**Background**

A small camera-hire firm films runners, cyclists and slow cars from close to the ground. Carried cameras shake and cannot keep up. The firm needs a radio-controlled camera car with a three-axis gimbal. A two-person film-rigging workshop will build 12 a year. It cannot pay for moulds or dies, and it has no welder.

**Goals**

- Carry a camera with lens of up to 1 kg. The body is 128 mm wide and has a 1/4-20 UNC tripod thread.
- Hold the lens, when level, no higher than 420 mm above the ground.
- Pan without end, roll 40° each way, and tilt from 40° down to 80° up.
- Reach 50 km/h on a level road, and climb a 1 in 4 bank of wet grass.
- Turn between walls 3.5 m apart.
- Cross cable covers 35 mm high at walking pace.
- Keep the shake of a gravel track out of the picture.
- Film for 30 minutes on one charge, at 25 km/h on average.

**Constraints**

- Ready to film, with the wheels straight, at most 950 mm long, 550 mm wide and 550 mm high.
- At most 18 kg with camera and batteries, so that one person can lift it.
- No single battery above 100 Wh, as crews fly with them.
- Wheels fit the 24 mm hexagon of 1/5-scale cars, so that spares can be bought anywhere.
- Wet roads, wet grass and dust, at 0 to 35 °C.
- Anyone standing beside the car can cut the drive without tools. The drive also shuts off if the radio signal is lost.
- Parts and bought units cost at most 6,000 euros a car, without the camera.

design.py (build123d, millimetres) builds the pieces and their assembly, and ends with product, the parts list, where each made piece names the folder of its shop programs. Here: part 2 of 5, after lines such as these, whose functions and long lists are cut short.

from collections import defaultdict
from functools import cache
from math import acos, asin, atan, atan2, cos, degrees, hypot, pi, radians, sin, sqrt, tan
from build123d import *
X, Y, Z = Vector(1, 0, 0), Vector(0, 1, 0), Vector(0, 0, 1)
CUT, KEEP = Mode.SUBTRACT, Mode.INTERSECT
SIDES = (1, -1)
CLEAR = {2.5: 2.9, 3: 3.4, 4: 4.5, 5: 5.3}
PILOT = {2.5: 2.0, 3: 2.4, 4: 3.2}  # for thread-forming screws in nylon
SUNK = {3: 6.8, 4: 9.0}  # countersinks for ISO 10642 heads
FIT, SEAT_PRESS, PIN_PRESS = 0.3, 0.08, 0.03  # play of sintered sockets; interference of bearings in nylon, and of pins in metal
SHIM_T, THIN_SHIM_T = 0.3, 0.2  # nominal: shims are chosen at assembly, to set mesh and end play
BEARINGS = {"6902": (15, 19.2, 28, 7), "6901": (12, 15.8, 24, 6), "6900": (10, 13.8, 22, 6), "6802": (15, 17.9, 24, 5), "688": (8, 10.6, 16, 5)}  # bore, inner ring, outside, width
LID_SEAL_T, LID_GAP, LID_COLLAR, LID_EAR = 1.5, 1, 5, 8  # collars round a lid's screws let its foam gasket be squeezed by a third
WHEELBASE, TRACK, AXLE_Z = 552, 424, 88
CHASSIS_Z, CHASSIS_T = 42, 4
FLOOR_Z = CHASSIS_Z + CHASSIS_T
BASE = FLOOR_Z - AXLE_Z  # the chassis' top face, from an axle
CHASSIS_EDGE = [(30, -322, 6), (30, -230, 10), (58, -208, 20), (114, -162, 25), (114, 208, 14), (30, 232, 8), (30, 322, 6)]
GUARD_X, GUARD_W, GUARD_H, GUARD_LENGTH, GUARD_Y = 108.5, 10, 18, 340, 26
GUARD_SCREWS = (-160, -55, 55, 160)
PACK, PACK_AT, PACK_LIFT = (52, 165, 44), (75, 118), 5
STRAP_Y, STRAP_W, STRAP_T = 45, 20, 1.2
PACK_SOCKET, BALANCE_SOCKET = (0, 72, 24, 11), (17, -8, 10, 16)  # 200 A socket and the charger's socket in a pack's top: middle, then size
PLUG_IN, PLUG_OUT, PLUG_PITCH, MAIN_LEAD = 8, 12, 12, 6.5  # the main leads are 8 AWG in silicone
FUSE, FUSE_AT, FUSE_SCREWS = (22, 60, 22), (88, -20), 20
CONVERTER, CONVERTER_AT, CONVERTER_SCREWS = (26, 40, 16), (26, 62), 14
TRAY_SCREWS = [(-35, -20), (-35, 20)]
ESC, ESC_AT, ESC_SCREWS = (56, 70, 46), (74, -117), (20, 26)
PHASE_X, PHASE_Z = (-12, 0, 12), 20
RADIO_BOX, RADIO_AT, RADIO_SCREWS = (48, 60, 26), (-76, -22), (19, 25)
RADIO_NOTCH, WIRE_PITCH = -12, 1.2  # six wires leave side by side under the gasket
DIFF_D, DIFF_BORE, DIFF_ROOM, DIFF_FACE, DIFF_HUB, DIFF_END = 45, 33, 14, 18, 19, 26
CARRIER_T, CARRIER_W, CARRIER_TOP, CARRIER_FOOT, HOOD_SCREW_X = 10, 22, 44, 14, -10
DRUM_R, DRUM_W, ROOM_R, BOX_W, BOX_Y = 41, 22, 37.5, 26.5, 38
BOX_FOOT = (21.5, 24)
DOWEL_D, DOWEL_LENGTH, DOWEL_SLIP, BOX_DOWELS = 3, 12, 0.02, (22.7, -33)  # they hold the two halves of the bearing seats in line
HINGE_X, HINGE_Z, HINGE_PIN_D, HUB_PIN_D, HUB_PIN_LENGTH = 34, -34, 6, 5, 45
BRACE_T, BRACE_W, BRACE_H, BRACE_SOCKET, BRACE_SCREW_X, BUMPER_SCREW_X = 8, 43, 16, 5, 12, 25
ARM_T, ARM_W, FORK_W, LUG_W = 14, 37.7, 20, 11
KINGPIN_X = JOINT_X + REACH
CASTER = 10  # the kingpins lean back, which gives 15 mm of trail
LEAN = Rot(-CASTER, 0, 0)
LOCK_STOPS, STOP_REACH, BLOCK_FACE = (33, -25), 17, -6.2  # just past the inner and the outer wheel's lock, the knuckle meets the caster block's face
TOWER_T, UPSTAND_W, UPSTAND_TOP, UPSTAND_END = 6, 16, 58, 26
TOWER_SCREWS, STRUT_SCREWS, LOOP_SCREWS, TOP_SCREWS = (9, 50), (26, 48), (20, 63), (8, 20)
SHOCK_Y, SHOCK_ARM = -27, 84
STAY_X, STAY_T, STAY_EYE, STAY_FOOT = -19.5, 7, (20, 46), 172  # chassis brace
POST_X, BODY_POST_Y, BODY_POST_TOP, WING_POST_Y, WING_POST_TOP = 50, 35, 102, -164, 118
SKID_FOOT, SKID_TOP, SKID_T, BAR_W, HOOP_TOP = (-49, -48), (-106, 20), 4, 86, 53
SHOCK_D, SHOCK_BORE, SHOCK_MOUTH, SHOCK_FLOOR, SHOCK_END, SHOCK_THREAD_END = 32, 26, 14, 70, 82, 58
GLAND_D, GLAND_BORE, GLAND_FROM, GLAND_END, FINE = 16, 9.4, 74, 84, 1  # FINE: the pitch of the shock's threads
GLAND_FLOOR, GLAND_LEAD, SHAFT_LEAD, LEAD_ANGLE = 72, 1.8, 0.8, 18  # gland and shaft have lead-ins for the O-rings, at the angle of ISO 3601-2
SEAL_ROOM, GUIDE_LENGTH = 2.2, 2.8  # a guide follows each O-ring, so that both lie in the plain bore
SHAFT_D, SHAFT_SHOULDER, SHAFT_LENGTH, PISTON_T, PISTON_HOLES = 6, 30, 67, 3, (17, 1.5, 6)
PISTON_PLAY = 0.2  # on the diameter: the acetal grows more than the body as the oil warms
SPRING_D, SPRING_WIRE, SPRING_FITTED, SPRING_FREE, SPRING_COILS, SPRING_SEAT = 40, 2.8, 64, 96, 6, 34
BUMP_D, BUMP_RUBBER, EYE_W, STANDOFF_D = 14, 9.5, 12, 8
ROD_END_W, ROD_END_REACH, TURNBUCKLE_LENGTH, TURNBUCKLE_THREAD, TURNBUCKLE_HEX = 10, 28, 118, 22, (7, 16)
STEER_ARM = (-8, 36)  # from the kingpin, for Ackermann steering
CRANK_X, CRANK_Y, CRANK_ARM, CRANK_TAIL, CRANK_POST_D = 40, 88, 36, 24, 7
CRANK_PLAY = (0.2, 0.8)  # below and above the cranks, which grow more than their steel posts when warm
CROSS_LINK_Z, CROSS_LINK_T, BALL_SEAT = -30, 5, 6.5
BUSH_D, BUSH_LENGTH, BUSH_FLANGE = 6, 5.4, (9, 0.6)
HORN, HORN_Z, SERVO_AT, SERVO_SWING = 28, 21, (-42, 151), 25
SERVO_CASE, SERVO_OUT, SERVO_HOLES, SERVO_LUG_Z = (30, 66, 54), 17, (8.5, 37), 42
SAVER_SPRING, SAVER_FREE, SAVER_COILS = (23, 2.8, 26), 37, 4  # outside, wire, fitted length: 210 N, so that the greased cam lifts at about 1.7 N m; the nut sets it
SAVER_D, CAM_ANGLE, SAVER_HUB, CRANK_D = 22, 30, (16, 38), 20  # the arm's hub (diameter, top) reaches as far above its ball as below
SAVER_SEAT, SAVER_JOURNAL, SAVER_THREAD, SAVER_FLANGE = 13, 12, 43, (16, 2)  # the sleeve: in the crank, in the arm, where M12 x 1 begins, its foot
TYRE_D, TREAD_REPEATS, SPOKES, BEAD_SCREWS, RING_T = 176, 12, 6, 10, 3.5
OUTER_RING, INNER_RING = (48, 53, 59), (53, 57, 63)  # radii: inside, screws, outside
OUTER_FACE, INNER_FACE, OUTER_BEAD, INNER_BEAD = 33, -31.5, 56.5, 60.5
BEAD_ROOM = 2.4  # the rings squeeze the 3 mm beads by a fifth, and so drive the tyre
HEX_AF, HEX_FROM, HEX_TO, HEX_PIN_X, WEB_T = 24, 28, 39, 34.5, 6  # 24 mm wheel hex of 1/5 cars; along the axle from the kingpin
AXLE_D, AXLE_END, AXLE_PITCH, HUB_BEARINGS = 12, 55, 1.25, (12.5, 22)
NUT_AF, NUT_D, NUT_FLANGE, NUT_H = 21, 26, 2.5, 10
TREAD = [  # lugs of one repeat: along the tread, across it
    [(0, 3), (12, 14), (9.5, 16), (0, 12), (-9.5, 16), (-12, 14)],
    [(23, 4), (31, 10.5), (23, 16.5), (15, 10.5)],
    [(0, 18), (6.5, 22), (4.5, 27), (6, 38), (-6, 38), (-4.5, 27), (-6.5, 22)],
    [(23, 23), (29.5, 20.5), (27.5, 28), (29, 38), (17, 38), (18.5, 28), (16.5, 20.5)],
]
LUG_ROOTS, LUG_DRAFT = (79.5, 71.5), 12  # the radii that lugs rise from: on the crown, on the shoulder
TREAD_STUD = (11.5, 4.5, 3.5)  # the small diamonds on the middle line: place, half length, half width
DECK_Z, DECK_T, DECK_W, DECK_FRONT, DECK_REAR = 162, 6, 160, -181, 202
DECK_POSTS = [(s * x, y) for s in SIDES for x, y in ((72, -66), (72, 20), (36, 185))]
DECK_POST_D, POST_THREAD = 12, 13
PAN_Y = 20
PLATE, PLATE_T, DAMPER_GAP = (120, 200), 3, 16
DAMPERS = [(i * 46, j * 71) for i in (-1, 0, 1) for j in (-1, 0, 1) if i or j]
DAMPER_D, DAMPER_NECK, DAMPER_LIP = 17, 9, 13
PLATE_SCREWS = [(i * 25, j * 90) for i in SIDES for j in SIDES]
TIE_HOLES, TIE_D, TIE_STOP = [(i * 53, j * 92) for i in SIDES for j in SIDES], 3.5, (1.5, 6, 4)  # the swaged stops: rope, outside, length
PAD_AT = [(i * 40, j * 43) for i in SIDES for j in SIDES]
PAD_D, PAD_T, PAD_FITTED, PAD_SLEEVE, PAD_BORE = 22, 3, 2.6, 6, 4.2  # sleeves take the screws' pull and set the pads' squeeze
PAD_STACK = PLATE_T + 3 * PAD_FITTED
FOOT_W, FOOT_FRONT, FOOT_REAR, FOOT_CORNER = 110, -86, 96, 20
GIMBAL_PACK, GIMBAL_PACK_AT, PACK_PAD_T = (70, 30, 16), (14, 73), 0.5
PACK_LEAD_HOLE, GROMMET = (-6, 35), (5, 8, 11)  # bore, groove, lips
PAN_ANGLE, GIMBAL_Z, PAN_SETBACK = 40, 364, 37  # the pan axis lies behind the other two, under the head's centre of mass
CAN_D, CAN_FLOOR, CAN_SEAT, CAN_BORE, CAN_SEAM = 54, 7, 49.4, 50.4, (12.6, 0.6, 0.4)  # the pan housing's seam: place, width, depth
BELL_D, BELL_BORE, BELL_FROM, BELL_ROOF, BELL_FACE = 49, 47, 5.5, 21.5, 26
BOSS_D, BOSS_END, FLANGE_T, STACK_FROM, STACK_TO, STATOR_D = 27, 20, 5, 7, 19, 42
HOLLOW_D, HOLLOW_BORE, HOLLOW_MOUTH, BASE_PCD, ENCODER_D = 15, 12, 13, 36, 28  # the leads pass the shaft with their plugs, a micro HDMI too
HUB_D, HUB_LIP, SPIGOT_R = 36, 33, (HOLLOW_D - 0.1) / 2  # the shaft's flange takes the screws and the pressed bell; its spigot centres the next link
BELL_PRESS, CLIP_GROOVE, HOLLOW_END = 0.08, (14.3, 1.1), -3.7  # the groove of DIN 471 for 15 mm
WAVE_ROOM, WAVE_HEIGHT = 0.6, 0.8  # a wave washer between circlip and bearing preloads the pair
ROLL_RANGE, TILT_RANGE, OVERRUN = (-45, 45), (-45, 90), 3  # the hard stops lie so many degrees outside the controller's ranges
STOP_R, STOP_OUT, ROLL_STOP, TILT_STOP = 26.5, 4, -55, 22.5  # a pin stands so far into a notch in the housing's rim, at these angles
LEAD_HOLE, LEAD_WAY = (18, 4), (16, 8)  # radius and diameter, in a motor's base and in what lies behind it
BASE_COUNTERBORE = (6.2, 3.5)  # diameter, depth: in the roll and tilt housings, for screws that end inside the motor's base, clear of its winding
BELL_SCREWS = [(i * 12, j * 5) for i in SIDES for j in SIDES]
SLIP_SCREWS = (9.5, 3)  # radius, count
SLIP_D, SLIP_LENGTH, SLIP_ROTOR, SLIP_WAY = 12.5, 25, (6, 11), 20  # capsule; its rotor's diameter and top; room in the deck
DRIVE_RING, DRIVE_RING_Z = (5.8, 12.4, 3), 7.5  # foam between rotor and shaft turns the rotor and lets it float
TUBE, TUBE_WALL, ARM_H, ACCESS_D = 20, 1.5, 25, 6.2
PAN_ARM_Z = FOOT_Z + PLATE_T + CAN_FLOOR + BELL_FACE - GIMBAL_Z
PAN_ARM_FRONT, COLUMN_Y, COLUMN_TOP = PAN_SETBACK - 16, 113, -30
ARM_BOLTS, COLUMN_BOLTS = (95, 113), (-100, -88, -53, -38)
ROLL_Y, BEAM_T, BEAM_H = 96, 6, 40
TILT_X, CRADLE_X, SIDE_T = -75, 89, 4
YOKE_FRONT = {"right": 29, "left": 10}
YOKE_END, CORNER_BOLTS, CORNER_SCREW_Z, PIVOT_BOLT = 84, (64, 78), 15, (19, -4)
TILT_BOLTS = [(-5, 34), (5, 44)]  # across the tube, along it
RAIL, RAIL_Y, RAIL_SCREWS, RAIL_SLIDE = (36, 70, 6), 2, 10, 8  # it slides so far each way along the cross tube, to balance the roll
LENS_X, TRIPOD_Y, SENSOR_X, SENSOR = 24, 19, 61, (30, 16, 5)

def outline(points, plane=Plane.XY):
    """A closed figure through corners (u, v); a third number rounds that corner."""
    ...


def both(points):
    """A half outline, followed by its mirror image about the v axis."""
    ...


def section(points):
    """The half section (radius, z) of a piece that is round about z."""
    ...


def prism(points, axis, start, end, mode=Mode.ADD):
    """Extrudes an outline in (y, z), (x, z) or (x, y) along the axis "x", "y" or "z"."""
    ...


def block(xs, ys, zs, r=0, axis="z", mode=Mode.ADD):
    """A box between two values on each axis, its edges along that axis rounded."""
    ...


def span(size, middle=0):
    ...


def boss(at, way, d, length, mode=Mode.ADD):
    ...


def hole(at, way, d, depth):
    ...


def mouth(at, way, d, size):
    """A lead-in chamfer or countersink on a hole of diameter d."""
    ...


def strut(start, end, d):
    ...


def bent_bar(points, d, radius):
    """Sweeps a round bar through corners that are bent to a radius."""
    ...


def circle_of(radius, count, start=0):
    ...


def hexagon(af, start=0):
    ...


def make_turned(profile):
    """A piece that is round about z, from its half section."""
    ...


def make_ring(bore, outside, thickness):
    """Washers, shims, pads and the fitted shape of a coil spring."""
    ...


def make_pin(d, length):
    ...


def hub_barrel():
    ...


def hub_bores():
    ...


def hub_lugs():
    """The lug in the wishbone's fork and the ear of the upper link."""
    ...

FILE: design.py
EAR_Z = 20.8  # the knuckle's faces between the caster block's pads


def stop_lug(angle):
    """Three corners of a lug on the knuckle; at that angle the first two lie on the caster block's face."""
    way = angle / abs(angle)
    return [tuple(Vector(x, way * y).rotate(Axis.Z, -angle))[:2] for x, y in ((BLOCK_FACE, 3), (BLOCK_FACE, STOP_REACH), (BLOCK_FACE + 4, STOP_REACH))]


def make_knuckle():
    rear, front = map(stop_lug, LOCK_STOPS)
    with BuildPart() as knuckle:
        hub_barrel()
        prism([*rear, (13, 5.5), (13, -5.5), *reversed(front)], "z", -EAR_Z, EAR_Z)
        prism([(-5.5, -5.5, 5.4), (13, -5.5), (13, 5.5), (-5.5, 5.5, 5.4)], "z", -EAR_Z, EAR_Z)
        prism([(4, 12), (22, 12), (14, 24, 10), (STEER_ARM[0] + 1, STEER_ARM[1] + 9, 6), (STEER_ARM[0] - 9, STEER_ARM[1] - 1, 6), (2, 22, 6)], "z", -4, 4)
        boss((*STEER_ARM, -BALL_SEAT), Z, 7, 2 * BALL_SEAT)
        hub_bores()
        hole((0, 0, -EAR_Z), Z, PILOT[4], 2 * EAR_Z)
        hole((*STEER_ARM, -BALL_SEAT), Z, PILOT[4], 2 * BALL_SEAT)
    return knuckle.part


def make_caster_block(side):
    """Its z is the kingpin; the lugs lie level when that leans back."""
    back, pad = -14.5, EAR_Z + 0.2
    with BuildPart() as carrier:
        boss((back, -2.5, 0), X, 53, BLOCK_FACE - back)
        add(hub_lugs().rotate(Axis.X, CASTER))
        hole((back, 0, 0), X, 35, BLOCK_FACE - back)
        block((back, 0), (7, 30), span(26), mode=CUT)
        block((BLOCK_FACE, 0), span(60), (-pad, pad), mode=CUT)
        for s in SIDES:
            prism([(-12, -7), (7, -7, 6.9), (7, 7, 6.9), (-12, 7)], "z", *sorted((s * pad, s * (pad + 5))))
        hole((0, 0, -30), Z, BUSH_D + 0.1, 60)
        hole((0, 0, -pad - 5), -Z, BUSH_FLANGE[0] + 0.6, 20)
        if side < 0:
            mirror(about=Plane.YZ, mode=Mode.REPLACE)
    return carrier.part


def make_upright(side):
    with BuildPart() as upright:
        hub_barrel()
        prism([(-12, -26), (2, -26, 4), (20, -14), (20, 14), (2, 26, 4), (-12, 26), (-12, 19), (3, 13), (3, -13), (-12, -19)], "y", -LUG_W, LUG_W)
        add(hub_lugs())
        hub_bores()
        if side < 0:
            mirror(about=Plane.YZ, mode=Mode.REPLACE)
    return upright.part


BUSH = [(2.05, 0), (BUSH_D / 2 - 0.3, 0), (BUSH_D / 2, 0.3), (BUSH_D / 2, BUSH_LENGTH), (BUSH_FLANGE[0] / 2, BUSH_LENGTH), (BUSH_FLANGE[0] / 2, BUSH_LENGTH + BUSH_FLANGE[1]), (2.05, BUSH_LENGTH + BUSH_FLANGE[1])]


def make_pivot_bush():
    return make_turned(BUSH)


def make_turnbuckle():
    """Right-hand thread at z = 0, left-hand at the other end."""
    with BuildPart() as rod:
        add(make_pin(5, TURNBUCKLE_LENGTH))
        prism(hexagon(TURNBUCKLE_HEX[0]), "z", *span(TURNBUCKLE_HEX[1], TURNBUCKLE_LENGTH / 2))
    return rod.part


# ---------------------------------------------------------------- shocks
LEAD_SLOPE = tan(radians(LEAD_ANGLE))
SHOCK_BODY = [(SHOCK_BORE / 2, SHOCK_MOUTH + 0.5), (SHOCK_BORE / 2 + 0.5, SHOCK_MOUTH), (SHOCK_D / 2 - 0.6, SHOCK_MOUTH), (SHOCK_D / 2, SHOCK_MOUTH + 0.6), (SHOCK_D / 2, GLAND_FROM - 2),
              (SHOCK_D / 2 - 2, GLAND_FROM), (GLAND_D / 2, GLAND_FROM), (GLAND_D / 2, SHOCK_END - 0.6), (GLAND_D / 2 - 0.6, SHOCK_END),
              (GLAND_BORE / 2 + GLAND_LEAD * LEAD_SLOPE, SHOCK_END), (GLAND_BORE / 2, SHOCK_END - GLAND_LEAD),
              (GLAND_BORE / 2, GLAND_FLOOR), (3.1, GLAND_FLOOR), (3.1, SHOCK_FLOOR), (SHOCK_BORE / 2, SHOCK_FLOOR)]
CAP_NUT = [(12.5, 8), (17.5, 8), (19, 9.5), (19, 27.5), (18.5, 28), (SHOCK_D / 2, 28), (SHOCK_D / 2, 10), (12.5, 10)]
CAP_GROOVES, CAP_GROOVE = (11, 13.5, 16), (37, 0.9)  # places; diameter and width
GLAND_CAP = [(GLAND_D / 2, GLAND_FROM + 2), (10.5, GLAND_FROM + 2), (11, GLAND_FROM + 2.5), (11, GLAND_END - 1), (10, GLAND_END), (3.25, GLAND_END), (3.25, SHOCK_END), (GLAND_D / 2, SHOCK_END)]
COLLAR = [(SHOCK_D / 2, -6), (22.5, -6), (23, -5.5), (23, -0.5), (22.5, 0), (17, 0), (17, 2), (SHOCK_D / 2, 2)]
SHAFT_TOP = SHAFT_SHOULDER + SHAFT_LENGTH
SHAFT_TIP = SHAFT_TOP + PISTON_T + 5.5
SHOCK_SHAFT = [(0, 16), (2, 16), (2.5, 16.5), (2.5, SHAFT_SHOULDER), (SHAFT_D / 2 - SHAFT_LEAD * LEAD_SLOPE, SHAFT_SHOULDER), (SHAFT_D / 2, SHAFT_SHOULDER + SHAFT_LEAD),
               (SHAFT_D / 2, SHAFT_TOP), (2, SHAFT_TOP), (2, SHAFT_TIP - 0.4), (1.6, SHAFT_TIP), (0, SHAFT_TIP)]
PISTON_D = SHOCK_BORE - PISTON_PLAY
PISTON = [(2.05, 0), (PISTON_D / 2, 0), (PISTON_D / 2, PISTON_T), (2.05, PISTON_T)]
SHAFT_GUIDE = [(3.05, 0), (GLAND_BORE / 2 - 0.05, 0), (GLAND_BORE / 2 - 0.05, GUIDE_LENGTH), (3.05, GUIDE_LENGTH)]
BLADDER = [(0, 16.5), (9.5, 16.5, 2), (11, 12.8), (15, 12.8), (15, SHOCK_MOUTH), (12, SHOCK_MOUTH), (10.5, 17.7, 3), (0, 17.7)]  # the cap nut squeezes its flange from 1.2 to 1
STANDOFF_END = -SHOCK_Y + EYE_W / 2 - TOWER_T / 2 + 0.2
STANDOFF = [(CLEAR[5] / 2, 0), (6, 0), (6, 3), (5, 5), (5, STANDOFF_END - EYE_W - 0.3), (STANDOFF_D / 2, STANDOFF_END - EYE_W - 0.3), (STANDOFF_D / 2, STANDOFF_END - 0.3),
            (STANDOFF_D / 2 - 0.3, STANDOFF_END), (CLEAR[5] / 2, STANDOFF_END)]


def make_shock_body():
    return make_turned(SHOCK_BODY)


def make_cap_nut():
    with BuildPart() as nut:
        revolve(section(CAP_NUT), Axis.Z)
        with Locations(*[(0, 0, z) for z in CAP_GROOVES]):
            add(make_ring(CAP_GROOVE[0], SPRING_D, CAP_GROOVE[1]), mode=CUT)
    return nut.part


def make_gland_cap():
    return make_turned(GLAND_CAP)


def make_preload_collar():
    return make_turned(COLLAR)


def make_shock_shaft():
    return make_turned(SHOCK_SHAFT)


def make_shaft_guide():
    return make_turned(SHAFT_GUIDE)


def make_bladder():
    return make_turned(BLADDER)


def make_shock_standoff():
    return make_turned(STANDOFF)


def make_bump_rubber():
    return make_ring(SHAFT_D, BUMP_D, BUMP_RUBBER)


def make_shock_spring():
    return make_ring(SPRING_D - 2 * SPRING_WIRE, SPRING_D, SPRING_FITTED)


def make_shock_eye():
    with BuildPart() as eye:
        revolve(section([(0, 3), (8, 3, 4), (12.3, 7), (12.3, 10), (15, 10), (15, 13), (10.5, 13), (8, 10), (0, 10)]), Axis.Z)
        boss((0, -EYE_W / 2, 0), Y, 16, EYE_W)
        for s in SIDES:
            hole((0, s * EYE_W / 2, 0), s * Y, 11.5, 10)
        hole((0, -EYE_W / 2, 0), Y, STANDOFF_D + 0.1, EYE_W)
    return eye.part


def make_piston():
    with BuildPart() as piston:
        revolve(section(PISTON), Axis.Z)
        with PolarLocations(PISTON_HOLES[0] / 2, PISTON_HOLES[2]):
            Hole(PISTON_HOLES[1] / 2)
    return piston.part


def make_spring_seat():
    """Along the shock from its lower eye."""
    with BuildPart() as seat:
        revolve(section([(4.7, 21), (7.5, 21), (21, SPRING_SEAT - 2), (21, SPRING_SEAT), (16.9, SPRING_SEAT), (16.4, SPRING_SEAT + 4), (14, SPRING_SEAT + 4),
                         (12, SHAFT_SHOULDER), (2.6, SHAFT_SHOULDER), (2.6, ROD_END_REACH), (4.7, ROD_END_REACH)]), Axis.Z)
        with PolarLocations(10.5, 6):  # snow and water drain here
            Hole(2.5)
    return seat.part


# ---------------------------------------------------------------- steering
CAM_Z, CAM_TOP, CAM_REACH, CRANK_FOOT, CRANK_TOP = 13, 16, SAVER_D / 2 + 0.5, BASE + CRANK_PLAY[0], UPSTAND_TOP - CRANK_PLAY[1]
CAM_LOW = CAM_TOP - CAM_REACH * tan(radians(CAM_ANGLE))
SAVER_CAM = [(-CAM_REACH, 0), (-CAM_REACH, CAM_LOW), (0, CAM_TOP), (CAM_REACH, CAM_LOW), (CAM_REACH, 0)]
CRANK_BORE, SAVER_FOOT, SAVER_STEP = CRANK_POST_D + 0.1, CRANK_FOOT + SAVER_FLANGE[1], 9
SAVER_SLEEVE = [(CRANK_BORE / 2, CRANK_FOOT), (SAVER_FLANGE[0] / 2, CRANK_FOOT), (SAVER_FLANGE[0] / 2, SAVER_FOOT), (SAVER_SEAT / 2, SAVER_FOOT), (SAVER_SEAT / 2, SAVER_STEP - 1), (SAVER_JOURNAL / 2, SAVER_STEP),
                (SAVER_JOURNAL / 2, CRANK_TOP - 0.7), (SAVER_JOURNAL / 2 - 0.7, CRANK_TOP), (CRANK_BORE / 2, CRANK_TOP)]
STEER_BALL = (LEAN * Pos(*STEER_ARM, BALL_SEAT + ROD_END_W / 2)).position
CRANK_ARM_Z = STEER_BALL.Z - ROD_END_W / 2 - BALL_SEAT  # the tie rods lie level, like the wishbones


def make_post(d, length):
    """A pillar with M4 in both ends."""
    with BuildPart() as post:
        boss((0, 0, 0), Z, d, length)
        hole((0, 0, 0), Z, 4, POST_THREAD)
        hole((0, 0, length), -Z, 4, POST_THREAD)
    return post.part


def lever(length, way, low, high, root=8):
    """An arm from the z axis to a screw boss, along +y or -y."""
    prism([(-root, 0), (root, 0), (5.5, way * (length + 5.5), 5.2), (-5.5, way * (length + 5.5), 5.2)], "z", low, high)
    hole((0, way * length, low), Z, PILOT[4], high - low)


def make_bellcrank(saver):
    """The right one carries the V-cam of the servo saver, and sits on its sleeve."""
    foot = SAVER_FOOT if saver else CRANK_FOOT
    with BuildPart() as crank:
        if saver:
            boss((0, 0, 0), Z, SAVER_D, CAM_TOP)
            prism(SAVER_CAM, "x", -CAM_REACH, CAM_REACH, KEEP)
        else:
            boss((0, 0, 0), Z, 12, CRANK_TOP)
        boss((0, 0, foot), Z, CRANK_D, -foot)
        lever(CRANK_ARM, -1, *span(8, CRANK_ARM_Z))
        add(make_ring(PILOT[4], 7, BALL_SEAT).moved(Pos(0, -CRANK_ARM, CRANK_ARM_Z)))
        lever(CRANK_TAIL, 1, CROSS_LINK_Z - 8, CROSS_LINK_Z)
        hole((0, 0, BASE), Z, SAVER_SEAT - SEAT_PRESS if saver else CRANK_BORE, UPSTAND_TOP - BASE)
    return crank.part


def make_saver_sleeve():
    return make_turned(SAVER_SLEEVE)


def make_saver_spring():
    return make_ring(SAVER_SPRING[0] - 2 * SAVER_SPRING[1], SAVER_SPRING[0], SAVER_SPRING[2])


def make_crank_post():
    return make_post(CRANK_POST_D, UPSTAND_TOP - BASE)


def make_saver_arm():
    with BuildPart() as arm:
        boss((0, 0, CAM_TOP - 9), Z, SAVER_D, HORN_Z - CAM_TOP + 9)
        boss((0, 0, HORN_Z), Z, SAVER_HUB[0], SAVER_HUB[1] - HORN_Z)
        prism([(0, -7), (0, 7), (-HORN - 5.5, 5.5, 5.2), (-HORN - 5.5, -5.5, 5.2)], "z", CAM_Z, HORN_Z)
        prism(SAVER_CAM, "x", -CAM_REACH, CAM_REACH, CUT)
        hole((0, 0, 0), Z, SAVER_JOURNAL + 0.1, SAVER_HUB[1])
        hole((-HORN, 0, CAM_Z), Z, PILOT[4], 8)
    return arm.part


def make_cross_link():
    with BuildPart() as link:
        with BuildSketch():
            SlotCenterToCenter(2 * CRANK_X, 14)
        extrude(amount=CROSS_LINK_T)
        with GridLocations(2 * CRANK_X, 0, 2, 1):
            Hole(BUSH_D / 2 + 0.05)
    return link.part


STIFFENER = both([(UPSTAND_W, 12, 4), (UPSTAND_W + 2, 36, 10), (CRANK_X + 9, CRANK_Y - 6, 8), (CRANK_X + 9, CRANK_Y + 8, 6)])
STIFFENER_HOLES = [(s * x, y) for s in SIDES for x, y in (TOP_SCREWS, (CRANK_X, CRANK_Y))]
SERVO_SCREWS = [(i * SERVO_HOLES[0], SERVO_OUT + j * SERVO_HOLES[1]) for i in SIDES for j in SIDES]
SERVO_FEET = [(0, SERVO_OUT + j * (SERVO_HOLES[1] + 2)) for j in SIDES]


def make_stiffener():
    with BuildPart() as plate:
        prism(STIFFENER, "z", 0, PLATE_T)
        prism(both([(8, 42, 4), (30, CRANK_Y - 3, 4)]), "z", 0, PLATE_T, CUT)
        with Locations(*STIFFENER_HOLES):
            Hole(CLEAR[4] / 2)
    return plate.part


def make_servo_mount():
    """From the chassis, under the servo's output."""
    w, length, _ = SERVO_CASE
    with BuildPart() as mount:
        block(span(w), span(length + 23, SERVO_OUT), (0, SERVO_LUG_Z), 2)
        block(span(w), span(length + 0.6, SERVO_OUT), (1.8, SERVO_LUG_Z), mode=CUT)
        for x, y in SERVO_SCREWS:
            hole((x, y, SERVO_LUG_Z), -Z, PILOT[3], 11)
        for x, y in SERVO_FEET:
            hole((x, y, 0), Z, PILOT[4], 13)
    return mount.part


def make_servo():
    w, length, height = SERVO_CASE
    with BuildPart() as servo:
        block(span(w), span(length, SERVO_OUT), (2, 2 + height), 3)
        block(span(w - 2), span(length + 16, SERVO_OUT), (SERVO_LUG_Z, SERVO_LUG_Z + 3), 3)
        hole((0, 0, height - 8), Z, 8.1, 10)
        with Locations(*SERVO_SCREWS):
            Hole(CLEAR[3] / 2)
    return servo.part


def make_servo_horn():
    """The servo's output with its aluminium horn."""
    top = HORN_Z - BASE
    with BuildPart() as horn:
        boss((0, 0, SERVO_CASE[2] - 8), Z, 8, top - SERVO_CASE[2] + 8)
        prism([(8, -8, 6.5), (8, 8, 6.5), (-HORN - 5, 4.5, 4), (-HORN - 5, -4.5, 4)], "z", top - 6, top)
        hole((-HORN, 0, top), -Z, 4, 6)
    return horn.part


# ---------------------------------------------------------------- bumpers and body mounts
def make_bumper():
    """Lattice skid, top bar and hoop, with struts back to the shock tower."""
    (y0, z0), (y1, z1) = SKID_FOOT, SKID_TOP
    skid = Plane((0, y0, z0), x_dir=-X, z_dir=(0, z1 - z0, y0 - y1))
    length, face = hypot(y1 - y0, z1 - z0), -BOX_Y - BRACE_T
    windows = [both([(0, 56, 2), (26, 81, 2)]), both([(0, 43, 2), (26, 24, 2), (21, 16, 2)]), *[[(s * 37, 60, 2), (s * 9, 52, 2), (s * 31, 30, 2)] for s in SIDES]]
    with BuildPart() as bumper:
        extrude(outline(both([(39, 0, 3), (43, 40, 40), (54, length)]), skid), SKID_T)
        for window in windows:
            extrude(outline(window, skid), SKID_T, mode=CUT)
        for s in SIDES:
            prism([(face, HINGE_Z - 11), (face, HINGE_Z + 7), (face - 16, HINGE_Z + 7), (face - 17, HINGE_Z + 5), (face - 3, HINGE_Z - 11)], "x", *span(13, s * (BUMPER_SCREW_X + 5)))
        with Locations((0, y1, z1 + 2)):
            add(make_pin(7, 2 * BAR_W).moved(Pos(-BAR_W, 0, 0) * Rot(0, 90, 0)))
        bent_bar(both([(51, y1, z1 + 2), (33, y1 - 2, HOOP_TOP)]), 6.8, 14)
        for s in SIDES:
            node, pad = Vector(s * 27, -58, z1 + 2), Vector(s * STRUT_SCREWS[0], -16, STRUT_SCREWS[1])
            strut((s * 44, y1 + 1, z1 + 2), node, 6)
            strut((s * 22, y1 - 2, HOOP_TOP), node, 5.5)
            strut(node, pad, 8)
            with Locations(node):
                Sphere(5)
            boss((pad.X, -TOWER_T / 2, pad.Z), -Y, 10, 16)
            hole((pad.X, -TOWER_T / 2, pad.Z), -Y, PILOT[4], 12)
            hole((s * BUMPER_SCREW_X, face, HINGE_Z), -Y, CLEAR[4], 6)
            hole((s * BUMPER_SCREW_X, face - 5, HINGE_Z), -Y, 8.2, 30)
    return bumper.part


def tower_pads():
    for s in SIDES:
        boss((s * LOOP_SCREWS[0], -TOWER_T / 2, LOOP_SCREWS[1]), -Y, 11, 16)
        hole((s * LOOP_SCREWS[0], -TOWER_T / 2, LOOP_SCREWS[1]), -Y, PILOT[4], 12)


def make_nose_loop():
    x, z = LOOP_SCREWS
    with BuildPart() as loop:
        bent_bar(both([(x, -16, z + 1), (22, -46, 78), (30, -92, 64)]), 8, 20)
        strut((-22, -46, 76), (22, -46, 76), 6)
        tower_pads()
    return loop.part


def make_body_mount():
    """Lies on the stiffener and carries the two front body posts."""
    x, y = TOP_SCREWS
    with BuildPart() as mount:
        prism(both([(x + 8, y - 6, 4), (POST_X + 7, BODY_POST_Y - 7, 5), (POST_X + 7, BODY_POST_Y + 34, 3), (POST_X - 1, BODY_POST_Y + 34, 3), (POST_X - 5, BODY_POST_Y + 6, 4), (x + 6, y + 8, 4)]), "z", 0, 6)
        for s in SIDES:
            top = BODY_POST_TOP - UPSTAND_TOP - PLATE_T
            boss((s * POST_X, BODY_POST_Y, 0), Z, 8, top)
            boss((s * POST_X, BODY_POST_Y, top - 22), Z, 11, 2)
            hole((s * POST_X, BODY_POST_Y - 5, top - 6), Y, 2, 10)
            hole((s * x, y, 0), Z, CLEAR[4], 6)
    return mount.part


def make_wing_mount():
    x, z = LOOP_SCREWS
    with BuildPart() as mount:
        for s in SIDES:
            bent_bar([(s * x, -16, z), (s * 23, -62, z + 2), (s * POST_X, WING_POST_Y, 56)], 8, 40)
            strut((s * 22, -50, z + 2), (s * 24, -100, 84), 6)
            strut((s * 24, -100, 84), (s * POST_X, WING_POST_Y, 84), 5)
            boss((s * POST_X, WING_POST_Y, 30), Z, 9, WING_POST_TOP - 30)
            boss((s * POST_X, WING_POST_Y, 50), Z, 13, 11)
            with Locations((s * 24, -100, 84)):
                Sphere(4.5)
        strut((-POST_X, WING_POST_Y, 84), (POST_X, WING_POST_Y, 84), 5.6)
        strut((-24, -100, 84), (24, -100, 84), 5.4)
        tower_pads()
    return mount.part


# ---------------------------------------------------------------- wheels
WHEEL_X = TRACK / 2 - KINGPIN_X  # the tyre's middle plane, from the kingpin
CARCASS = [(OUTER_BEAD, OUTER_FACE), (61, OUTER_FACE), (68, 37, 10), (78.5, 31, 10), (85.4, 0, 70), (78.5, -31, 10), (70, -36, 7), (64.5, INNER_FACE), (INNER_BEAD, INNER_FACE)]
TYRE_ROOM = [(INNER_BEAD, INNER_FACE + 3), (64, INNER_FACE + 3), (70.1, -33.7, 5), (76.7, -29.8, 8), (83.4, 0, 68), (76.7, 29.8, 8), (68, 34.7, 8), (61, OUTER_FACE - 3), (OUTER_BEAD, OUTER_FACE - 3)]
TREAD_LAYER = [(72, 34.4), (82, 33.5, 6), (TYRE_D / 2 + 1.9, 0, 70), (82, -33.5, 6), (72.5, -34.2), (72.5, -33.4), (77.6, -30.4, 9), (84.4, 0, 69), (77.6, 30.4, 9), (72, 33.6)]
HEX_HUB = [(AXLE_D / 2, HEX_FROM + THIN_SHIM_T), (7.8, HEX_FROM + THIN_SHIM_T), (7.8, HEX_FROM + 1), (HEX_AF, HEX_FROM + 1), (HEX_AF, HEX_TO), (AXLE_D / 2, HEX_TO)]
WHEEL_NUT = [(AXLE_D / 2, 0), (NUT_D / 2, 0), (NUT_D / 2, NUT_H - 2), (9.5, NUT_H - 2), (9, NUT_H), (AXLE_D / 2, NUT_H)]
TYRE_INSERT = [(57.5, 26.5, 2), (67, 31, 4), (76, 29, 7), (82.9, 0, 67), (76, -29, 7), (66, -27, 3), (65, -25), (57.5, -22.5, 2)]


@cache
def make_tyre():
    r = TYRE_D / 2
    lugs = [[(t, s * a) for t, a in lug] for lug in TREAD for s in SIDES]
    lugs += [[(s * TREAD_STUD[0] + t, a) for t, a in ((TREAD_STUD[1], 0), (0, TREAD_STUD[2]), (-TREAD_STUD[1], 0), (0, -TREAD_STUD[2]))] for s in SIDES]
    repeat = []
    for lug in lugs:
        middle = sum(t for t, _ in lug) / len(lug)
        root = LUG_ROOTS[max(abs(a) for _, a in lug) > OUTER_FACE]
        with BuildSketch(Plane.YZ.offset(root)) as foot:
            add(outline([(t - middle, a) for t, a in lug]))
            offset(amount=(r - root) * tan(radians(LUG_DRAFT)), kind=Kind.INTERSECTION)
        repeat.append(extrude(foot.sketch, r + 0.5 - root, dir=X, taper=LUG_DRAFT).rotate(Axis.Z, degrees(middle / r) + 2))
    with BuildPart() as tyre:
        with PolarLocations(0, TREAD_REPEATS):
            add(repeat, clean=False)
        revolve(section(TREAD_LAYER), Axis.Z, mode=KEEP, clean=False)
        revolve(section(CARCASS + TYRE_ROOM), Axis.Z, clean=False)
    return tyre.part


def make_tyre_insert():
    return make_turned(TYRE_INSERT)


def make_rim():
    hub = HEX_TO - WHEEL_X
    barrel = [(OUTER_RING[0], OUTER_FACE), (OUTER_BEAD, OUTER_FACE), (OUTER_BEAD, OUTER_FACE - BEAD_ROOM), (61, OUTER_FACE - BEAD_ROOM), (61, OUTER_FACE - 5), (57, OUTER_FACE - 7), (57, -22),
              (64, INNER_FACE + 5), (64, INNER_FACE + BEAD_ROOM), (INNER_BEAD, INNER_FACE + BEAD_ROOM), (INNER_BEAD, INNER_FACE), (INNER_RING[0], INNER_FACE), (INNER_RING[0], -22), (54.5, -19), (54.5, 17), (OUTER_RING[0], 23)]
    with BuildPart() as rim:
        revolve(section([(0, hub + WEB_T), (16, hub + WEB_T), (30, hub + 5, 20), (50, OUTER_FACE - 3), (56, 20), (34, 9, 20), (17, hub - 9.5), (0, hub - 9.5)]), Axis.Z)
        for k in range(SPOKES):
            turn = Plane.XY.rotated((0, 0, k * 360 / SPOKES))
            extrude(outline(both([(0, 19.5, 3), (17, 46, 3), (0, 58)]), turn), OUTER_FACE, mode=CUT)
            extrude(outline([(21, -5, 1.5), (47, -7.5, 1.5), (47, 7.5, 1.5), (21, 5, 1.5)], turn), hub + 1, mode=CUT)
        revolve(section(barrel), Axis.Z)
        prism(hexagon(HEX_AF + FIT, 30), "z", 0, hub, CUT)
        hole((0, 0, 0), Z, AXLE_D + FIT, OUTER_FACE)
        for ring, face, way in ((OUTER_RING, OUTER_FACE, -Z), (INNER_RING, INNER_FACE, Z)):
            for x, y in circle_of(ring[1], BEAD_SCREWS):
                hole((x, y, face), way, PILOT[2.5], 7.5)
    return rim.part


def make_bead_ring(radii):
    inside, screws, outside = radii
    with BuildPart() as ring:
        revolve(section([(inside, 0), (outside, 0), (outside, RING_T, 1.5), (inside + 2, RING_T), (inside, RING_T - 2)]), Axis.Z)
        with Locations((0, 0, RING_T)), PolarLocations(screws, BEAD_SCREWS):
            CounterBoreHole(CLEAR[2.5] / 2, 2.5, 1.5)
    return ring.part


def make_hex_hub():
    with BuildPart() as hub:
        revolve(section(HEX_HUB), Axis.Z)
        prism(hexagon(HEX_AF), "z", HEX_FROM, HEX_TO, KEEP)
        hole((0, -HEX_AF, HEX_PIN_X), Y, 4 - PIN_PRESS, 2 * HEX_AF)
    return hub.part


def make_wheel_nut():
    with BuildPart() as nut:
        prism(hexagon(NUT_AF), "z", NUT_FLANGE, NUT_H)
        boss((0, 0, 0), Z, NUT_D, NUT_FLANGE)
        revolve(section(WHEEL_NUT), Axis.Z, mode=KEEP)
    return nut.part

# ---------------------------------------------------------------- chassis and what stands on it
def chassis_holes():
    """Countersunk holes by thread."""
    front, grid = -WHEELBASE / 2, [(i, j) for i in SIDES for j in SIDES]
    m4 = [(i * BOX_FOOT[0], e * front + j * BOX_FOOT[1]) for e in SIDES for i, j in grid]
    m4 += [(e * STAY_X, e * (front + STAY_FOOT)) for e in SIDES] + [(s * CRANK_X, front + CRANK_Y) for s in SIDES]
    m4 += [(i * CARRIER_FOOT, j * (DIFF_HUB + CARRIER_T / 2)) for i, j in grid] + DECK_POSTS
    m4 += [(SERVO_AT[0] + x, front + SERVO_AT[1] + y) for x, y in SERVO_FEET]
    m3 = [(s * GUARD_X, GUARD_Y + y) for s in SIDES for y in GUARD_SCREWS]
    m3 += [(s * (PACK_AT[0] + x), PACK_AT[1] + y) for s in SIDES for x, y in TRAY_SCREWS]
    m3 += [(ESC_AT[0] + i * ESC_SCREWS[0], ESC_AT[1] + j * ESC_SCREWS[1]) for i, j in grid]
    m3 += [(x, y + s * screws) for (x, y), screws in ((FUSE_AT, FUSE_SCREWS), (CONVERTER_AT, CONVERTER_SCREWS)) for s in SIDES]
    m3 += [(RADIO_AT[0] + s * RADIO_SCREWS[0], RADIO_AT[1] + s * RADIO_SCREWS[1]) for s in SIDES]
    return {4: m4, 3: m3}


def make_chassis():
    with BuildPart() as chassis:
        prism(both(CHASSIS_EDGE), "z", 0, CHASSIS_T)
        for thread, places in chassis_holes().items():
            with Locations(Plane.XY.reverse()), Locations(*[(x, -y) for x, y in places]):
                CounterSinkHole(CLEAR[thread] / 2, SUNK[thread] / 2, CHASSIS_T, 90)
    return chassis.part


def make_side_guard():
    end, w = GUARD_LENGTH / 2, GUARD_W / 2
    with BuildPart() as guard:
        prism([(-end, 0), (end, 0), (end, 12, 3), (end - 20, GUARD_H, 20), (20 - end, GUARD_H, 20), (-end, 12, 3)], "x", 0.5 - w, 0.5 + w)
        for y0, y1 in zip(GUARD_SCREWS, GUARD_SCREWS[1:]):
            block((-w - 4, w - 2.5), (y0 + 6, y1 - 6), (2.5, GUARD_H), 2, mode=CUT)
        for y in GUARD_SCREWS:
            hole((0, y, 0), Z, PILOT[3], 10)
    return guard.part


def make_battery_tray():
    w, length, _ = PACK
    with BuildPart() as tray:
        block(span(w + 5), span(length + 5), (0, 16), 4)
        block(span(w + 0.6), span(length + 0.6), (PACK_LIFT, 16), 1, mode=CUT)
        for s in SIDES:
            block(span(w + 6), span(STRAP_W + 2, s * STRAP_Y), (0, PACK_LIFT - 2.5), mode=CUT)
            for i in SIDES:
                block((i * w / 2, i * w), span(STRAP_W + 2, s * STRAP_Y), (0, 16), mode=CUT)
        block(span(w - 16), span(56), (0, PACK_LIFT), 6, mode=CUT)
        for x, y in TRAY_SCREWS:
            block((x - 5, -w / 2 - 1), span(10, y), (0, 11), 3)
            hole((x, y, 0), Z, PILOT[3], 11)
    return tray.part


def make_pack(size, *sockets):
    with BuildPart() as pack:
        block(span(size[0]), span(size[1]), (0, size[2]), 2)
        chamfer(pack.faces().sort_by(Axis.Z)[-1].edges(), 1)
        for w, h, place in sockets:
            add(make_plug(w, h).moved(place), mode=CUT)
    return pack.part


def make_plug(w, h):
    """Keyed by two cut corners; z = 0 is the mouth of its socket."""
    key = min(w, h) / 4
    with BuildPart() as plug:
        prism([(-w / 2, -h / 2), (w / 2 - key, -h / 2), (w / 2, key - h / 2), (w / 2, h / 2 - key), (w / 2 - key, h / 2), (-w / 2, h / 2)], "z", -PLUG_IN, PLUG_OUT)
    return plug.part


DRIVE_SOCKETS = [(w, h, Pos(x, y, PACK[2])) for x, y, w, h in (PACK_SOCKET, BALANCE_SOCKET)]
GIMBAL_SOCKET = (10, 5.2, Pos(PACK_LEAD_HOLE[0] - GIMBAL_PACK_AT[0], -GIMBAL_PACK[1] / 2, GIMBAL_PACK[2] / 2) * Rot(90, 0, 0))  # XT30


def make_closed_unit(size, screws):
    """Fuse holder and converter: two M3 in the underside."""
    w, length, height = size
    with BuildPart() as unit:
        block(span(w), span(length), (0, height), 3)
        chamfer(unit.faces().sort_by(Axis.Z)[-1].edges(), 2)
        for s in SIDES:
            hole((0, s * screws, 0), Z, 3, 8)
    return unit.part


def make_strap(width, height):
    """A hook-and-loop strap, closed round a pack and the floor under it."""
    with BuildPart() as strap:
        block(span(width + 2 * STRAP_T), span(STRAP_W), (-STRAP_T, height + STRAP_T), STRAP_T, "y")
        block(span(width), span(STRAP_W), (0, height), mode=CUT)
    return strap.part


def make_speed_controller():
    w, length, height = ESC
    with BuildPart() as esc:
        block(span(w), span(length), (0, 26), 5)
        block(span(w - 8), span(44), (26, 35))
        for x in range(-20, 21, 5):
            block(span(2.5, x), span(44), (28, 35), mode=CUT)
        block(span(40), span(40), (35, height), 4)
        for x, y in circle_of(12, 8):
            hole((x, y, height), -Z, 7.5, 6)
        for x in PHASE_X:
            boss((x, -length / 2, PHASE_Z), -Y, 8, 3)
        for i in SIDES:
            for j in SIDES:
                hole((i * ESC_SCREWS[0], j * ESC_SCREWS[1], 0), Z, 3, 8)
    return esc.part


RADIO_CORNERS = [(i * RADIO_SCREWS[0], j * RADIO_SCREWS[1]) for i in SIDES for j in SIDES]


def receiver_walls(floor, height):
    w, length, _ = RADIO_BOX
    block(span(w), span(length), (0, height), 5)
    block(span(w - 4), span(length - 4), (floor, height), 3, mode=CUT)
    for x, y in RADIO_CORNERS:
        boss((x, y, 0), Z, LID_EAR, height)


def make_receiver_box():
    w, _, height = RADIO_BOX
    with BuildPart() as box:
        receiver_walls(2, height)
        for x, y in RADIO_CORNERS:
            boss((x, y, height), Z, LID_COLLAR, LID_GAP)
            hole((x, y, 0), Z, PILOT[3], height + LID_GAP)
        block((w / 2 - 3, w / 2), span(6 * WIRE_PITCH + 0.2, RADIO_NOTCH), (height - WIRE_PITCH, height), mode=CUT)
    return box.part


def make_receiver_gasket():
    with BuildPart() as gasket:
        receiver_walls(0, LID_SEAL_T)
        with Locations(*RADIO_CORNERS):
            Hole(LID_COLLAR / 2)
    return gasket.part


def make_receiver_lid():
    with BuildPart() as lid:
        block(span(RADIO_BOX[0]), span(RADIO_BOX[1]), (0, 2.5), 5)
        with Locations(*RADIO_CORNERS):
            Hole(CLEAR[3] / 2)
    return lid.part


def make_receiver():
    with BuildPart() as receiver:
        block(span(24), span(36), (0, 12), 2)
        block(span(20), (-16, -8), (7, 12), mode=CUT)
    return receiver.part


def make_loop_plug():
    """A socket like those of the packs, with its bridging plug; the leads enter at z = 0."""
    w, h = PACK_SOCKET[2] / 2, PACK_SOCKET[3] / 2
    with BuildPart() as plug:
        prism([(-w, -h, 1), (w - 3, -h), (w, 3 - h), (w, h - 3), (w - 3, h), (-w, h, 1)], "z", 0, 32)
        for s in SIDES:
            for z in range(4, 30, 4):
                block(span(w), (s * (h - 0.6), s * h), (z, z + 1.5), mode=CUT)
    return plug.part


# ---------------------------------------------------------------- deck and isolator
DECK_WINDOWS = [((-62, 62), (DECK_FRONT + 16, -92)), ((-58, -18), (-34, 74)), ((18, 58), (-34, 74)), ((-62, 62), (132, 172))]


def make_deck():
    with BuildPart() as deck:
        block(span(DECK_W), (DECK_FRONT, DECK_REAR), (0, DECK_T), 4)
        for xs, ys in DECK_WINDOWS:
            block(xs, ys, (0, DECK_T), 8, mode=CUT)
        with Locations((0, PAN_Y)):
            Hole(SLIP_WAY / 2)
            with Locations(*[(x, y) for x, y in DAMPERS if y]):
                Hole(DAMPER_LIP / 2 + 1)
            with Locations(*PLATE_SCREWS):
                Hole(2)
            with Locations(*TIE_HOLES):
                Hole(TIE_D / 2)
        for x, y in DECK_POSTS:
            hole((x, y, 0), Z, CLEAR[4], DECK_T)
    return deck.part


def make_deck_post():
    return make_post(DECK_POST_D, DECK_Z - FLOOR_Z)


def make_rubber_pad():
    return make_ring(PAD_SLEEVE, PAD_D, PAD_T)


def make_pad_sleeve():
    return make_ring(PAD_BORE, PAD_SLEEVE, PAD_STACK)


def make_damper_plate(upper):
    with BuildPart() as plate:
        block(span(PLATE[0]), span(PLATE[1]), (0, PLATE_T), 8)
        with Locations(*DAMPERS):
            Hole(DAMPER_NECK / 2)
        with Locations(*(PAD_AT if upper else PLATE_SCREWS)):
            Hole(CLEAR[4] / 2)
        with Locations(*TIE_HOLES):
            Hole(TIE_D / 2)
        block(span(52), span(96), (0, PLATE_T), 12, mode=CUT)
    return plate.part


DAMPER_END, DAMPER_BORE = DAMPER_GAP / 2 + PLATE_T + 2, DAMPER_NECK / 2 - 1.5
DAMPER_ROOM = [(DAMPER_BORE, -DAMPER_END), (DAMPER_BORE, 2.5 - DAMPER_GAP / 2), (DAMPER_D / 2 - 1.6, 0, 5), (DAMPER_BORE, DAMPER_GAP / 2 - 2.5), (DAMPER_BORE, DAMPER_END)]


def make_damper():
    neck, lip, h = DAMPER_NECK / 2, DAMPER_LIP / 2, DAMPER_GAP / 2
    outside = [(lip - 1, DAMPER_END), (lip, h + PLATE_T), (neck, h + PLATE_T), (neck, h), (lip, h), (lip, h - 1.5)]
    with BuildPart() as damper:
        revolve(section([*outside, (DAMPER_D / 2 + 0.9, 0, 9), *[(u, -v) for u, v in reversed(outside)], *DAMPER_ROOM]), Axis.Z)
    return damper.part


BASE_SCREWS = circle_of(BASE_PCD / 2, 4, 45)
SLIP_HOLES = circle_of(*SLIP_SCREWS, 60)


def make_foot_plate():
    with BuildPart() as plate:
        block(span(FOOT_W), (FOOT_FRONT, FOOT_REAR), (0, PLATE_T), FOOT_CORNER)
        with Locations(*PAD_AT):
            Hole(PAD_SLEEVE / 2 + 0.5)
        Hole(4)
        hole((LEAD_WAY[0], 0, 0), Z, LEAD_WAY[1], PLATE_T)
        hole((*PACK_LEAD_HOLE, 0), Z, GROMMET[1], PLATE_T)
        for s in SIDES:
            block(span(STRAP_W + 4, GIMBAL_PACK_AT[0]), span(3, GIMBAL_PACK_AT[1] + s * (GIMBAL_PACK[1] / 2 + 1.5)), (0, PLATE_T), 1, mode=CUT)
        with Locations(*BASE_SCREWS):
            Hole(CLEAR[3] / 2)
        with Locations(*SLIP_HOLES):
            Hole(1.25)
    return plate.part


def make_pack_pad():
    with BuildPart() as pad:
        block(span(GIMBAL_PACK[0]), span(GIMBAL_PACK[1]), (0, PACK_PAD_T), 2)
    return pad.part


def make_grommet():
    bore, groove, lip = (d / 2 for d in GROMMET)
    return make_turned([(bore, -1.5), (lip, -1.5, 1), (lip, 0), (groove, 0), (groove, PLATE_T), (lip, PLATE_T), (lip, PLATE_T + 1.5, 1), (bore, PLATE_T + 1.5)])


def make_slip_ring():
    """The capsule hangs under its flange."""
    with BuildPart() as capsule:
        boss((0, 0, 0), -Z, 24, 2)
        boss((0, 0, 0), -Z, SLIP_D, SLIP_LENGTH)
        hole((0, 0, 0), -Z, SLIP_ROTOR[0] + 0.1, SLIP_LENGTH - 4)
        with Locations(*SLIP_HOLES):
            Hole(CLEAR[2.5] / 2)
    return capsule.part


def make_slip_rotor():
    d, top = SLIP_ROTOR
    with BuildPart() as rotor:
        boss((0, 0, top), -Z, d, top + SLIP_LENGTH - 4)
        chamfer(rotor.faces().sort_by(Axis.Z)[-1].edges(), 0.3)
    return rotor.part


def make_drive_ring():
    return make_ring(*DRIVE_RING)


# ---------------------------------------------------------------- gimbal motors, from the outer face of the base
MOTOR_SEAT = (BEARINGS["6802"][2] + 0.03) / 2  # room for retaining compound
MOTOR_BASE = [(MOTOR_SEAT, 0), (BELL_D / 2 - 0.3, 0), (BELL_D / 2, 0.3), (BELL_D / 2, FLANGE_T), (BOSS_D / 2 + 1, FLANGE_T), (BOSS_D / 2 + 1, STACK_FROM), (BOSS_D / 2 - 0.02, STACK_FROM), (BOSS_D / 2 - 0.02, BOSS_END - 0.3),
              (BOSS_D / 2 - 0.3, BOSS_END), (MOTOR_SEAT, BOSS_END), (MOTOR_SEAT, BOSS_END - 5), (MOTOR_SEAT - 1, BOSS_END - 5), (MOTOR_SEAT - 1, 5), (MOTOR_SEAT, 5)]
MOTOR_BELL = [(BELL_BORE / 2, BELL_FROM), (BELL_D / 2, BELL_FROM), (BELL_D / 2, BELL_FACE - 0.5), (BELL_D / 2 - 0.5, BELL_FACE), (HUB_LIP / 2 + 0.2, BELL_FACE),
              (HUB_LIP / 2 + 0.2, BELL_FACE - 1), ((HUB_D - BELL_PRESS) / 2, BELL_FACE - 1), ((HUB_D - BELL_PRESS) / 2, BELL_ROOF + 0.3), (HUB_D / 2 + 0.3, BELL_ROOF), (BELL_BORE / 2, BELL_ROOF)]
HOLLOW_R, CLIP_Z = HOLLOW_D / 2 - 0.005, -WAVE_ROOM - 1  # g6, so that the wave washer can push the inner ring along
HOLLOW_SHAFT = [(HOLLOW_BORE / 2, HOLLOW_END + 0.5), (HOLLOW_MOUTH / 2, HOLLOW_END), (HOLLOW_R - 0.3, HOLLOW_END), (HOLLOW_R, HOLLOW_END + 0.3), (HOLLOW_R, CLIP_Z), (CLIP_GROOVE[0] / 2, CLIP_Z),
                (CLIP_GROOVE[0] / 2, CLIP_Z + CLIP_GROOVE[1]), (HOLLOW_R, CLIP_Z + CLIP_GROOVE[1]), (HOLLOW_R, BOSS_END), (8.8, BOSS_END), (8.8, BELL_ROOF),
                (HUB_D / 2, BELL_ROOF), (HUB_D / 2, BELL_FACE - 1), (HUB_LIP / 2, BELL_FACE - 1), (HUB_LIP / 2, BELL_FACE), (SPIGOT_R, BELL_FACE), (SPIGOT_R, BELL_FACE + 1.1), (SPIGOT_R - 0.3, BELL_FACE + 1.4),
                (HOLLOW_MOUTH / 2, BELL_FACE + 1.4), (HOLLOW_BORE / 2, BELL_FACE + 0.9)]
ENCODER_Z, WINDING, PHASE_LEAD, ENCODER_LEAD = -5.6, STACK_FROM - 1.5, 17.8, 13.2


def make_motor_base():
    with BuildPart() as base:
        revolve(section(MOTOR_BASE), Axis.Z)
        with Locations(*BASE_SCREWS):
            Hole(1.5)
        hole((LEAD_HOLE[0], 0, 0), Z, LEAD_HOLE[1], FLANGE_T)
    return base.part


def make_motor_bell():
    return make_turned(MOTOR_BELL)


def make_hollow_shaft():
    with BuildPart() as shaft:
        revolve(section(HOLLOW_SHAFT), Axis.Z)
        with Locations(*BELL_SCREWS):
            Hole(1.5)
    return shaft.part


def make_stator():
    """24 wound teeth."""
    with BuildPart() as stator:
        with BuildSketch():
            Circle(STATOR_D / 2)
            Circle(BOSS_D / 2, mode=CUT)
            with PolarLocations(STATOR_D / 2 - 2.5, 24):
                Rectangle(6, 1, mode=CUT)
        extrude(amount=STACK_TO - STACK_FROM)
        for z in (-1.5, STACK_TO - STACK_FROM):
            add(make_ring(BOSS_D + 4, STATOR_D - 3, 1.5).moved(Pos(0, 0, z)))
    return stator.part


def make_magnet_ring():
    """22 magnets on their back iron."""
    with BuildPart() as ring:
        with BuildSketch():
            Circle(BELL_BORE / 2 - 0.02)
            Circle(STATOR_D / 2 + 0.3, mode=CUT)
            with PolarLocations(STATOR_D / 2 + 0.3, 22):
                Rectangle(2.6, 0.8, mode=CUT)
        extrude(amount=STACK_TO - STACK_FROM)
    return ring.part


def motor_can(plane):
    """The housing round a gimbal motor, still solid; plane is the motor's base."""
    boss(plane.offset(-CAN_FLOOR).origin, plane.z_dir, CAN_D, CAN_FLOOR + BELL_FACE - 1)


def motor_room(plane, counterbored):
    at, way = plane.from_local_coords, plane.z_dir
    hole(at((0, 0, 0)), way, CAN_SEAT, 4)
    hole(at((0, 0, 4)), way, CAN_BORE, BELL_FACE)
    mouth(at((0, 0, 4)), -way, CAN_SEAT, (CAN_BORE - CAN_SEAT) / 2)
    hole(at((0, 0, ENCODER_Z)), way, ENCODER_D + 0.2, -ENCODER_Z)
    hole(at((0, 0, -CAN_FLOOR)), way, HOLLOW_MOUTH, CAN_FLOOR)
    hole(at((LEAD_WAY[0], 0, -CAN_FLOOR)), way, LEAD_WAY[1], CAN_FLOOR)
    for x, y in BASE_SCREWS:
        hole(at((x, y, -CAN_FLOOR)), way, CLEAR[3], CAN_FLOOR)
        if counterbored:
            hole(at((x, y, -CAN_FLOOR)), way, *BASE_COUNTERBORE)


def stop_notch(plane, pin, travel):
    """The notch in a housing's rim; the stop pin meets its ends just outside the axis' range."""
    spare = OVERRUN + degrees(asin(DOWEL_D / 2 / STOP_R))
    start = plane.x_dir.rotate(Axis((0, 0, 0), plane.z_dir), pin + travel[0] - spare)
    floor, (inside, outside) = BELL_FACE - STOP_OUT - 0.5, span(DOWEL_D + 1, STOP_R)
    cut = outline([(inside, floor), (outside, floor), (outside, BELL_FACE), (inside, BELL_FACE)], Plane(plane.origin, start, start.cross(plane.z_dir)))
    revolve(cut, Axis(plane.origin, plane.z_dir), travel[1] - travel[0] + 2 * spare, mode=CUT)


# ---------------------------------------------------------------- gimbal frame
ROLL_BASE = Plane((0, ROLL_Y + BELL_FACE, 0), x_dir=-Z, z_dir=-Y)
TILT_BASE = Plane((TILT_X - BELL_FACE, 0, 0), x_dir=Y, z_dir=X)
ROLL_PIN, TILT_PIN = (base.from_local_coords((*circle_of(STOP_R, 1, angle)[0], BELL_FACE - STOP_OUT)) for base, angle in ((ROLL_BASE, ROLL_STOP), (TILT_BASE, TILT_STOP)))  # their tips
COLUMN_FOOT, CLAMP_TOP = PAN_ARM_Z + ARM_H, COLUMN_BOLTS[1] + 6
SLEEVE, INSIDE, SOCKET = TUBE + 5, TUBE - 2 * TUBE_WALL, TUBE + FIT
BEAM_Y = ROLL_Y - BEAM_T
CROSS_FROM = TILT_X + SIDE_T


def make_pan_housing():
    with BuildPart() as housing:
        motor_can(Plane.XY)
        motor_room(Plane.XY, False)
        add(make_ring(CAN_D - 2 * CAN_SEAM[2], CAN_D + 1, CAN_SEAM[1]).moved(Pos(0, 0, CAN_SEAM[0])), mode=CUT)
        for x, y in SLIP_HOLES:  # room for the tips of the slip ring's screws
            hole((x, y, -CAN_FLOOR), Z, 3, CAN_FLOOR)
    return housing.part


def tube_holes(name):
    """Cross holes of a square tube that lies along z from 0: (start, way, diameter, depth)."""
    side = lambda z, y=0: ((-TUBE / 2, y, z), X, CLEAR[3], TUBE)
    upright = lambda z, x=0: ((-x, -TUBE / 2, z), Y, CLEAR[3], TUBE)
    if name == "pan":
        centre = PAN_SETBACK - PAN_ARM_FRONT
        holes = [((y, -ARM_H / 2, centre + x), Y, CLEAR[3], TUBE_WALL) for x, y in BELL_SCREWS] + [((y, ARM_H / 2, centre + x), -Y, ACCESS_D, TUBE_WALL) for x, y in BELL_SCREWS]
        return holes + [((0, -ARM_H / 2, centre), Y, HOLLOW_D, TUBE_WALL), *[side(y - PAN_ARM_FRONT) for y in ARM_BOLTS]]
    if name == "column":
        return [side(z - COLUMN_FOOT) for z in COLUMN_BOLTS]
    if name == "right":
        return [upright(y - YOKE_FRONT[name], x) for x, y in TILT_BOLTS] + [upright(y - YOKE_FRONT[name]) for y in CORNER_BOLTS]
    if name == "left":
        return [side(PIVOT_BOLT[0] - YOKE_FRONT[name], PIVOT_BOLT[1]), *[upright(y - YOKE_FRONT[name]) for y in CORNER_BOLTS]]
    return []


CROSS_SLOTS = {1: CLEAR[3], -1: ACCESS_D}  # widths, in the cross tube's upper and lower wall


TUBES = {"pan": (ARM_H, COLUMN_Y + TUBE / 2 - PAN_ARM_FRONT), "column": (TUBE, COLUMN_TOP - COLUMN_FOOT), "right": (TUBE, YOKE_END - YOKE_FRONT["right"]),
         "left": (TUBE, YOKE_END - YOKE_FRONT["left"]), "cross": (TUBE, CRADLE_X - CROSS_FROM)}  # height, length


def make_tube(name):
    height, length = TUBES[name]
    with BuildPart() as tube:
        with BuildSketch():
            Rectangle(TUBE, height)
            Rectangle(INSIDE, height - 2 * TUBE_WALL, mode=CUT)
        extrude(amount=length)
        for start, way, d, depth in tube_holes(name):
            hole(start, way, d, depth)
        for wall, width in CROSS_SLOTS.items() if name == "cross" else ():
            with BuildSketch(Plane((0, 0, LENS_X - CROSS_FROM), x_dir=Z, z_dir=wall * Y)):
                SlotCenterToCenter(2 * (RAIL_SCREWS + RAIL_SLIDE), width)
            extrude(amount=TUBE, mode=CUT)
    return tube.part


def make_arm_cap():
    with BuildPart() as cap:
        block(span(TUBE), span(ARM_H), (-2.5, 0), 1)
        block(span(INSIDE - FIT), span(ARM_H - 10, 3.45), (0, 6))
        block(span(INSIDE - 4), span(ARM_H - 12, 1.5), (0, 6), mode=CUT)
        block(span(5.5), span(9, 2), (-2.5, 0), 2.6, mode=CUT)
    return cap.part


def make_column_clamp():
    front, back = COLUMN_Y - SLEEVE / 2, COLUMN_Y + SLEEVE / 2
    with BuildPart() as clamp:
        prism([(ARM_BOLTS[0] - 8, PAN_ARM_Z - 3), (back, PAN_ARM_Z - 3, 3), (back, CLAMP_TOP), (front, CLAMP_TOP), (front, COLUMN_FOOT + 9), (ARM_BOLTS[0] - 8, COLUMN_FOOT + 3)], "x", *span(SLEEVE))
        block(span(SOCKET), (0, COLUMN_Y + TUBE / 2), (PAN_ARM_Z - FIT / 2, COLUMN_FOOT + FIT / 2), mode=CUT)
        block(span(SOCKET), span(SOCKET, COLUMN_Y), (COLUMN_FOOT, 0), mode=CUT)
        for y, z in [(y, PAN_ARM_Z + ARM_H / 2) for y in ARM_BOLTS] + [(COLUMN_Y, z) for z in COLUMN_BOLTS[:2]]:
            hole((-SLEEVE / 2, y, z), X, CLEAR[3], SLEEVE)
    return clamp.part
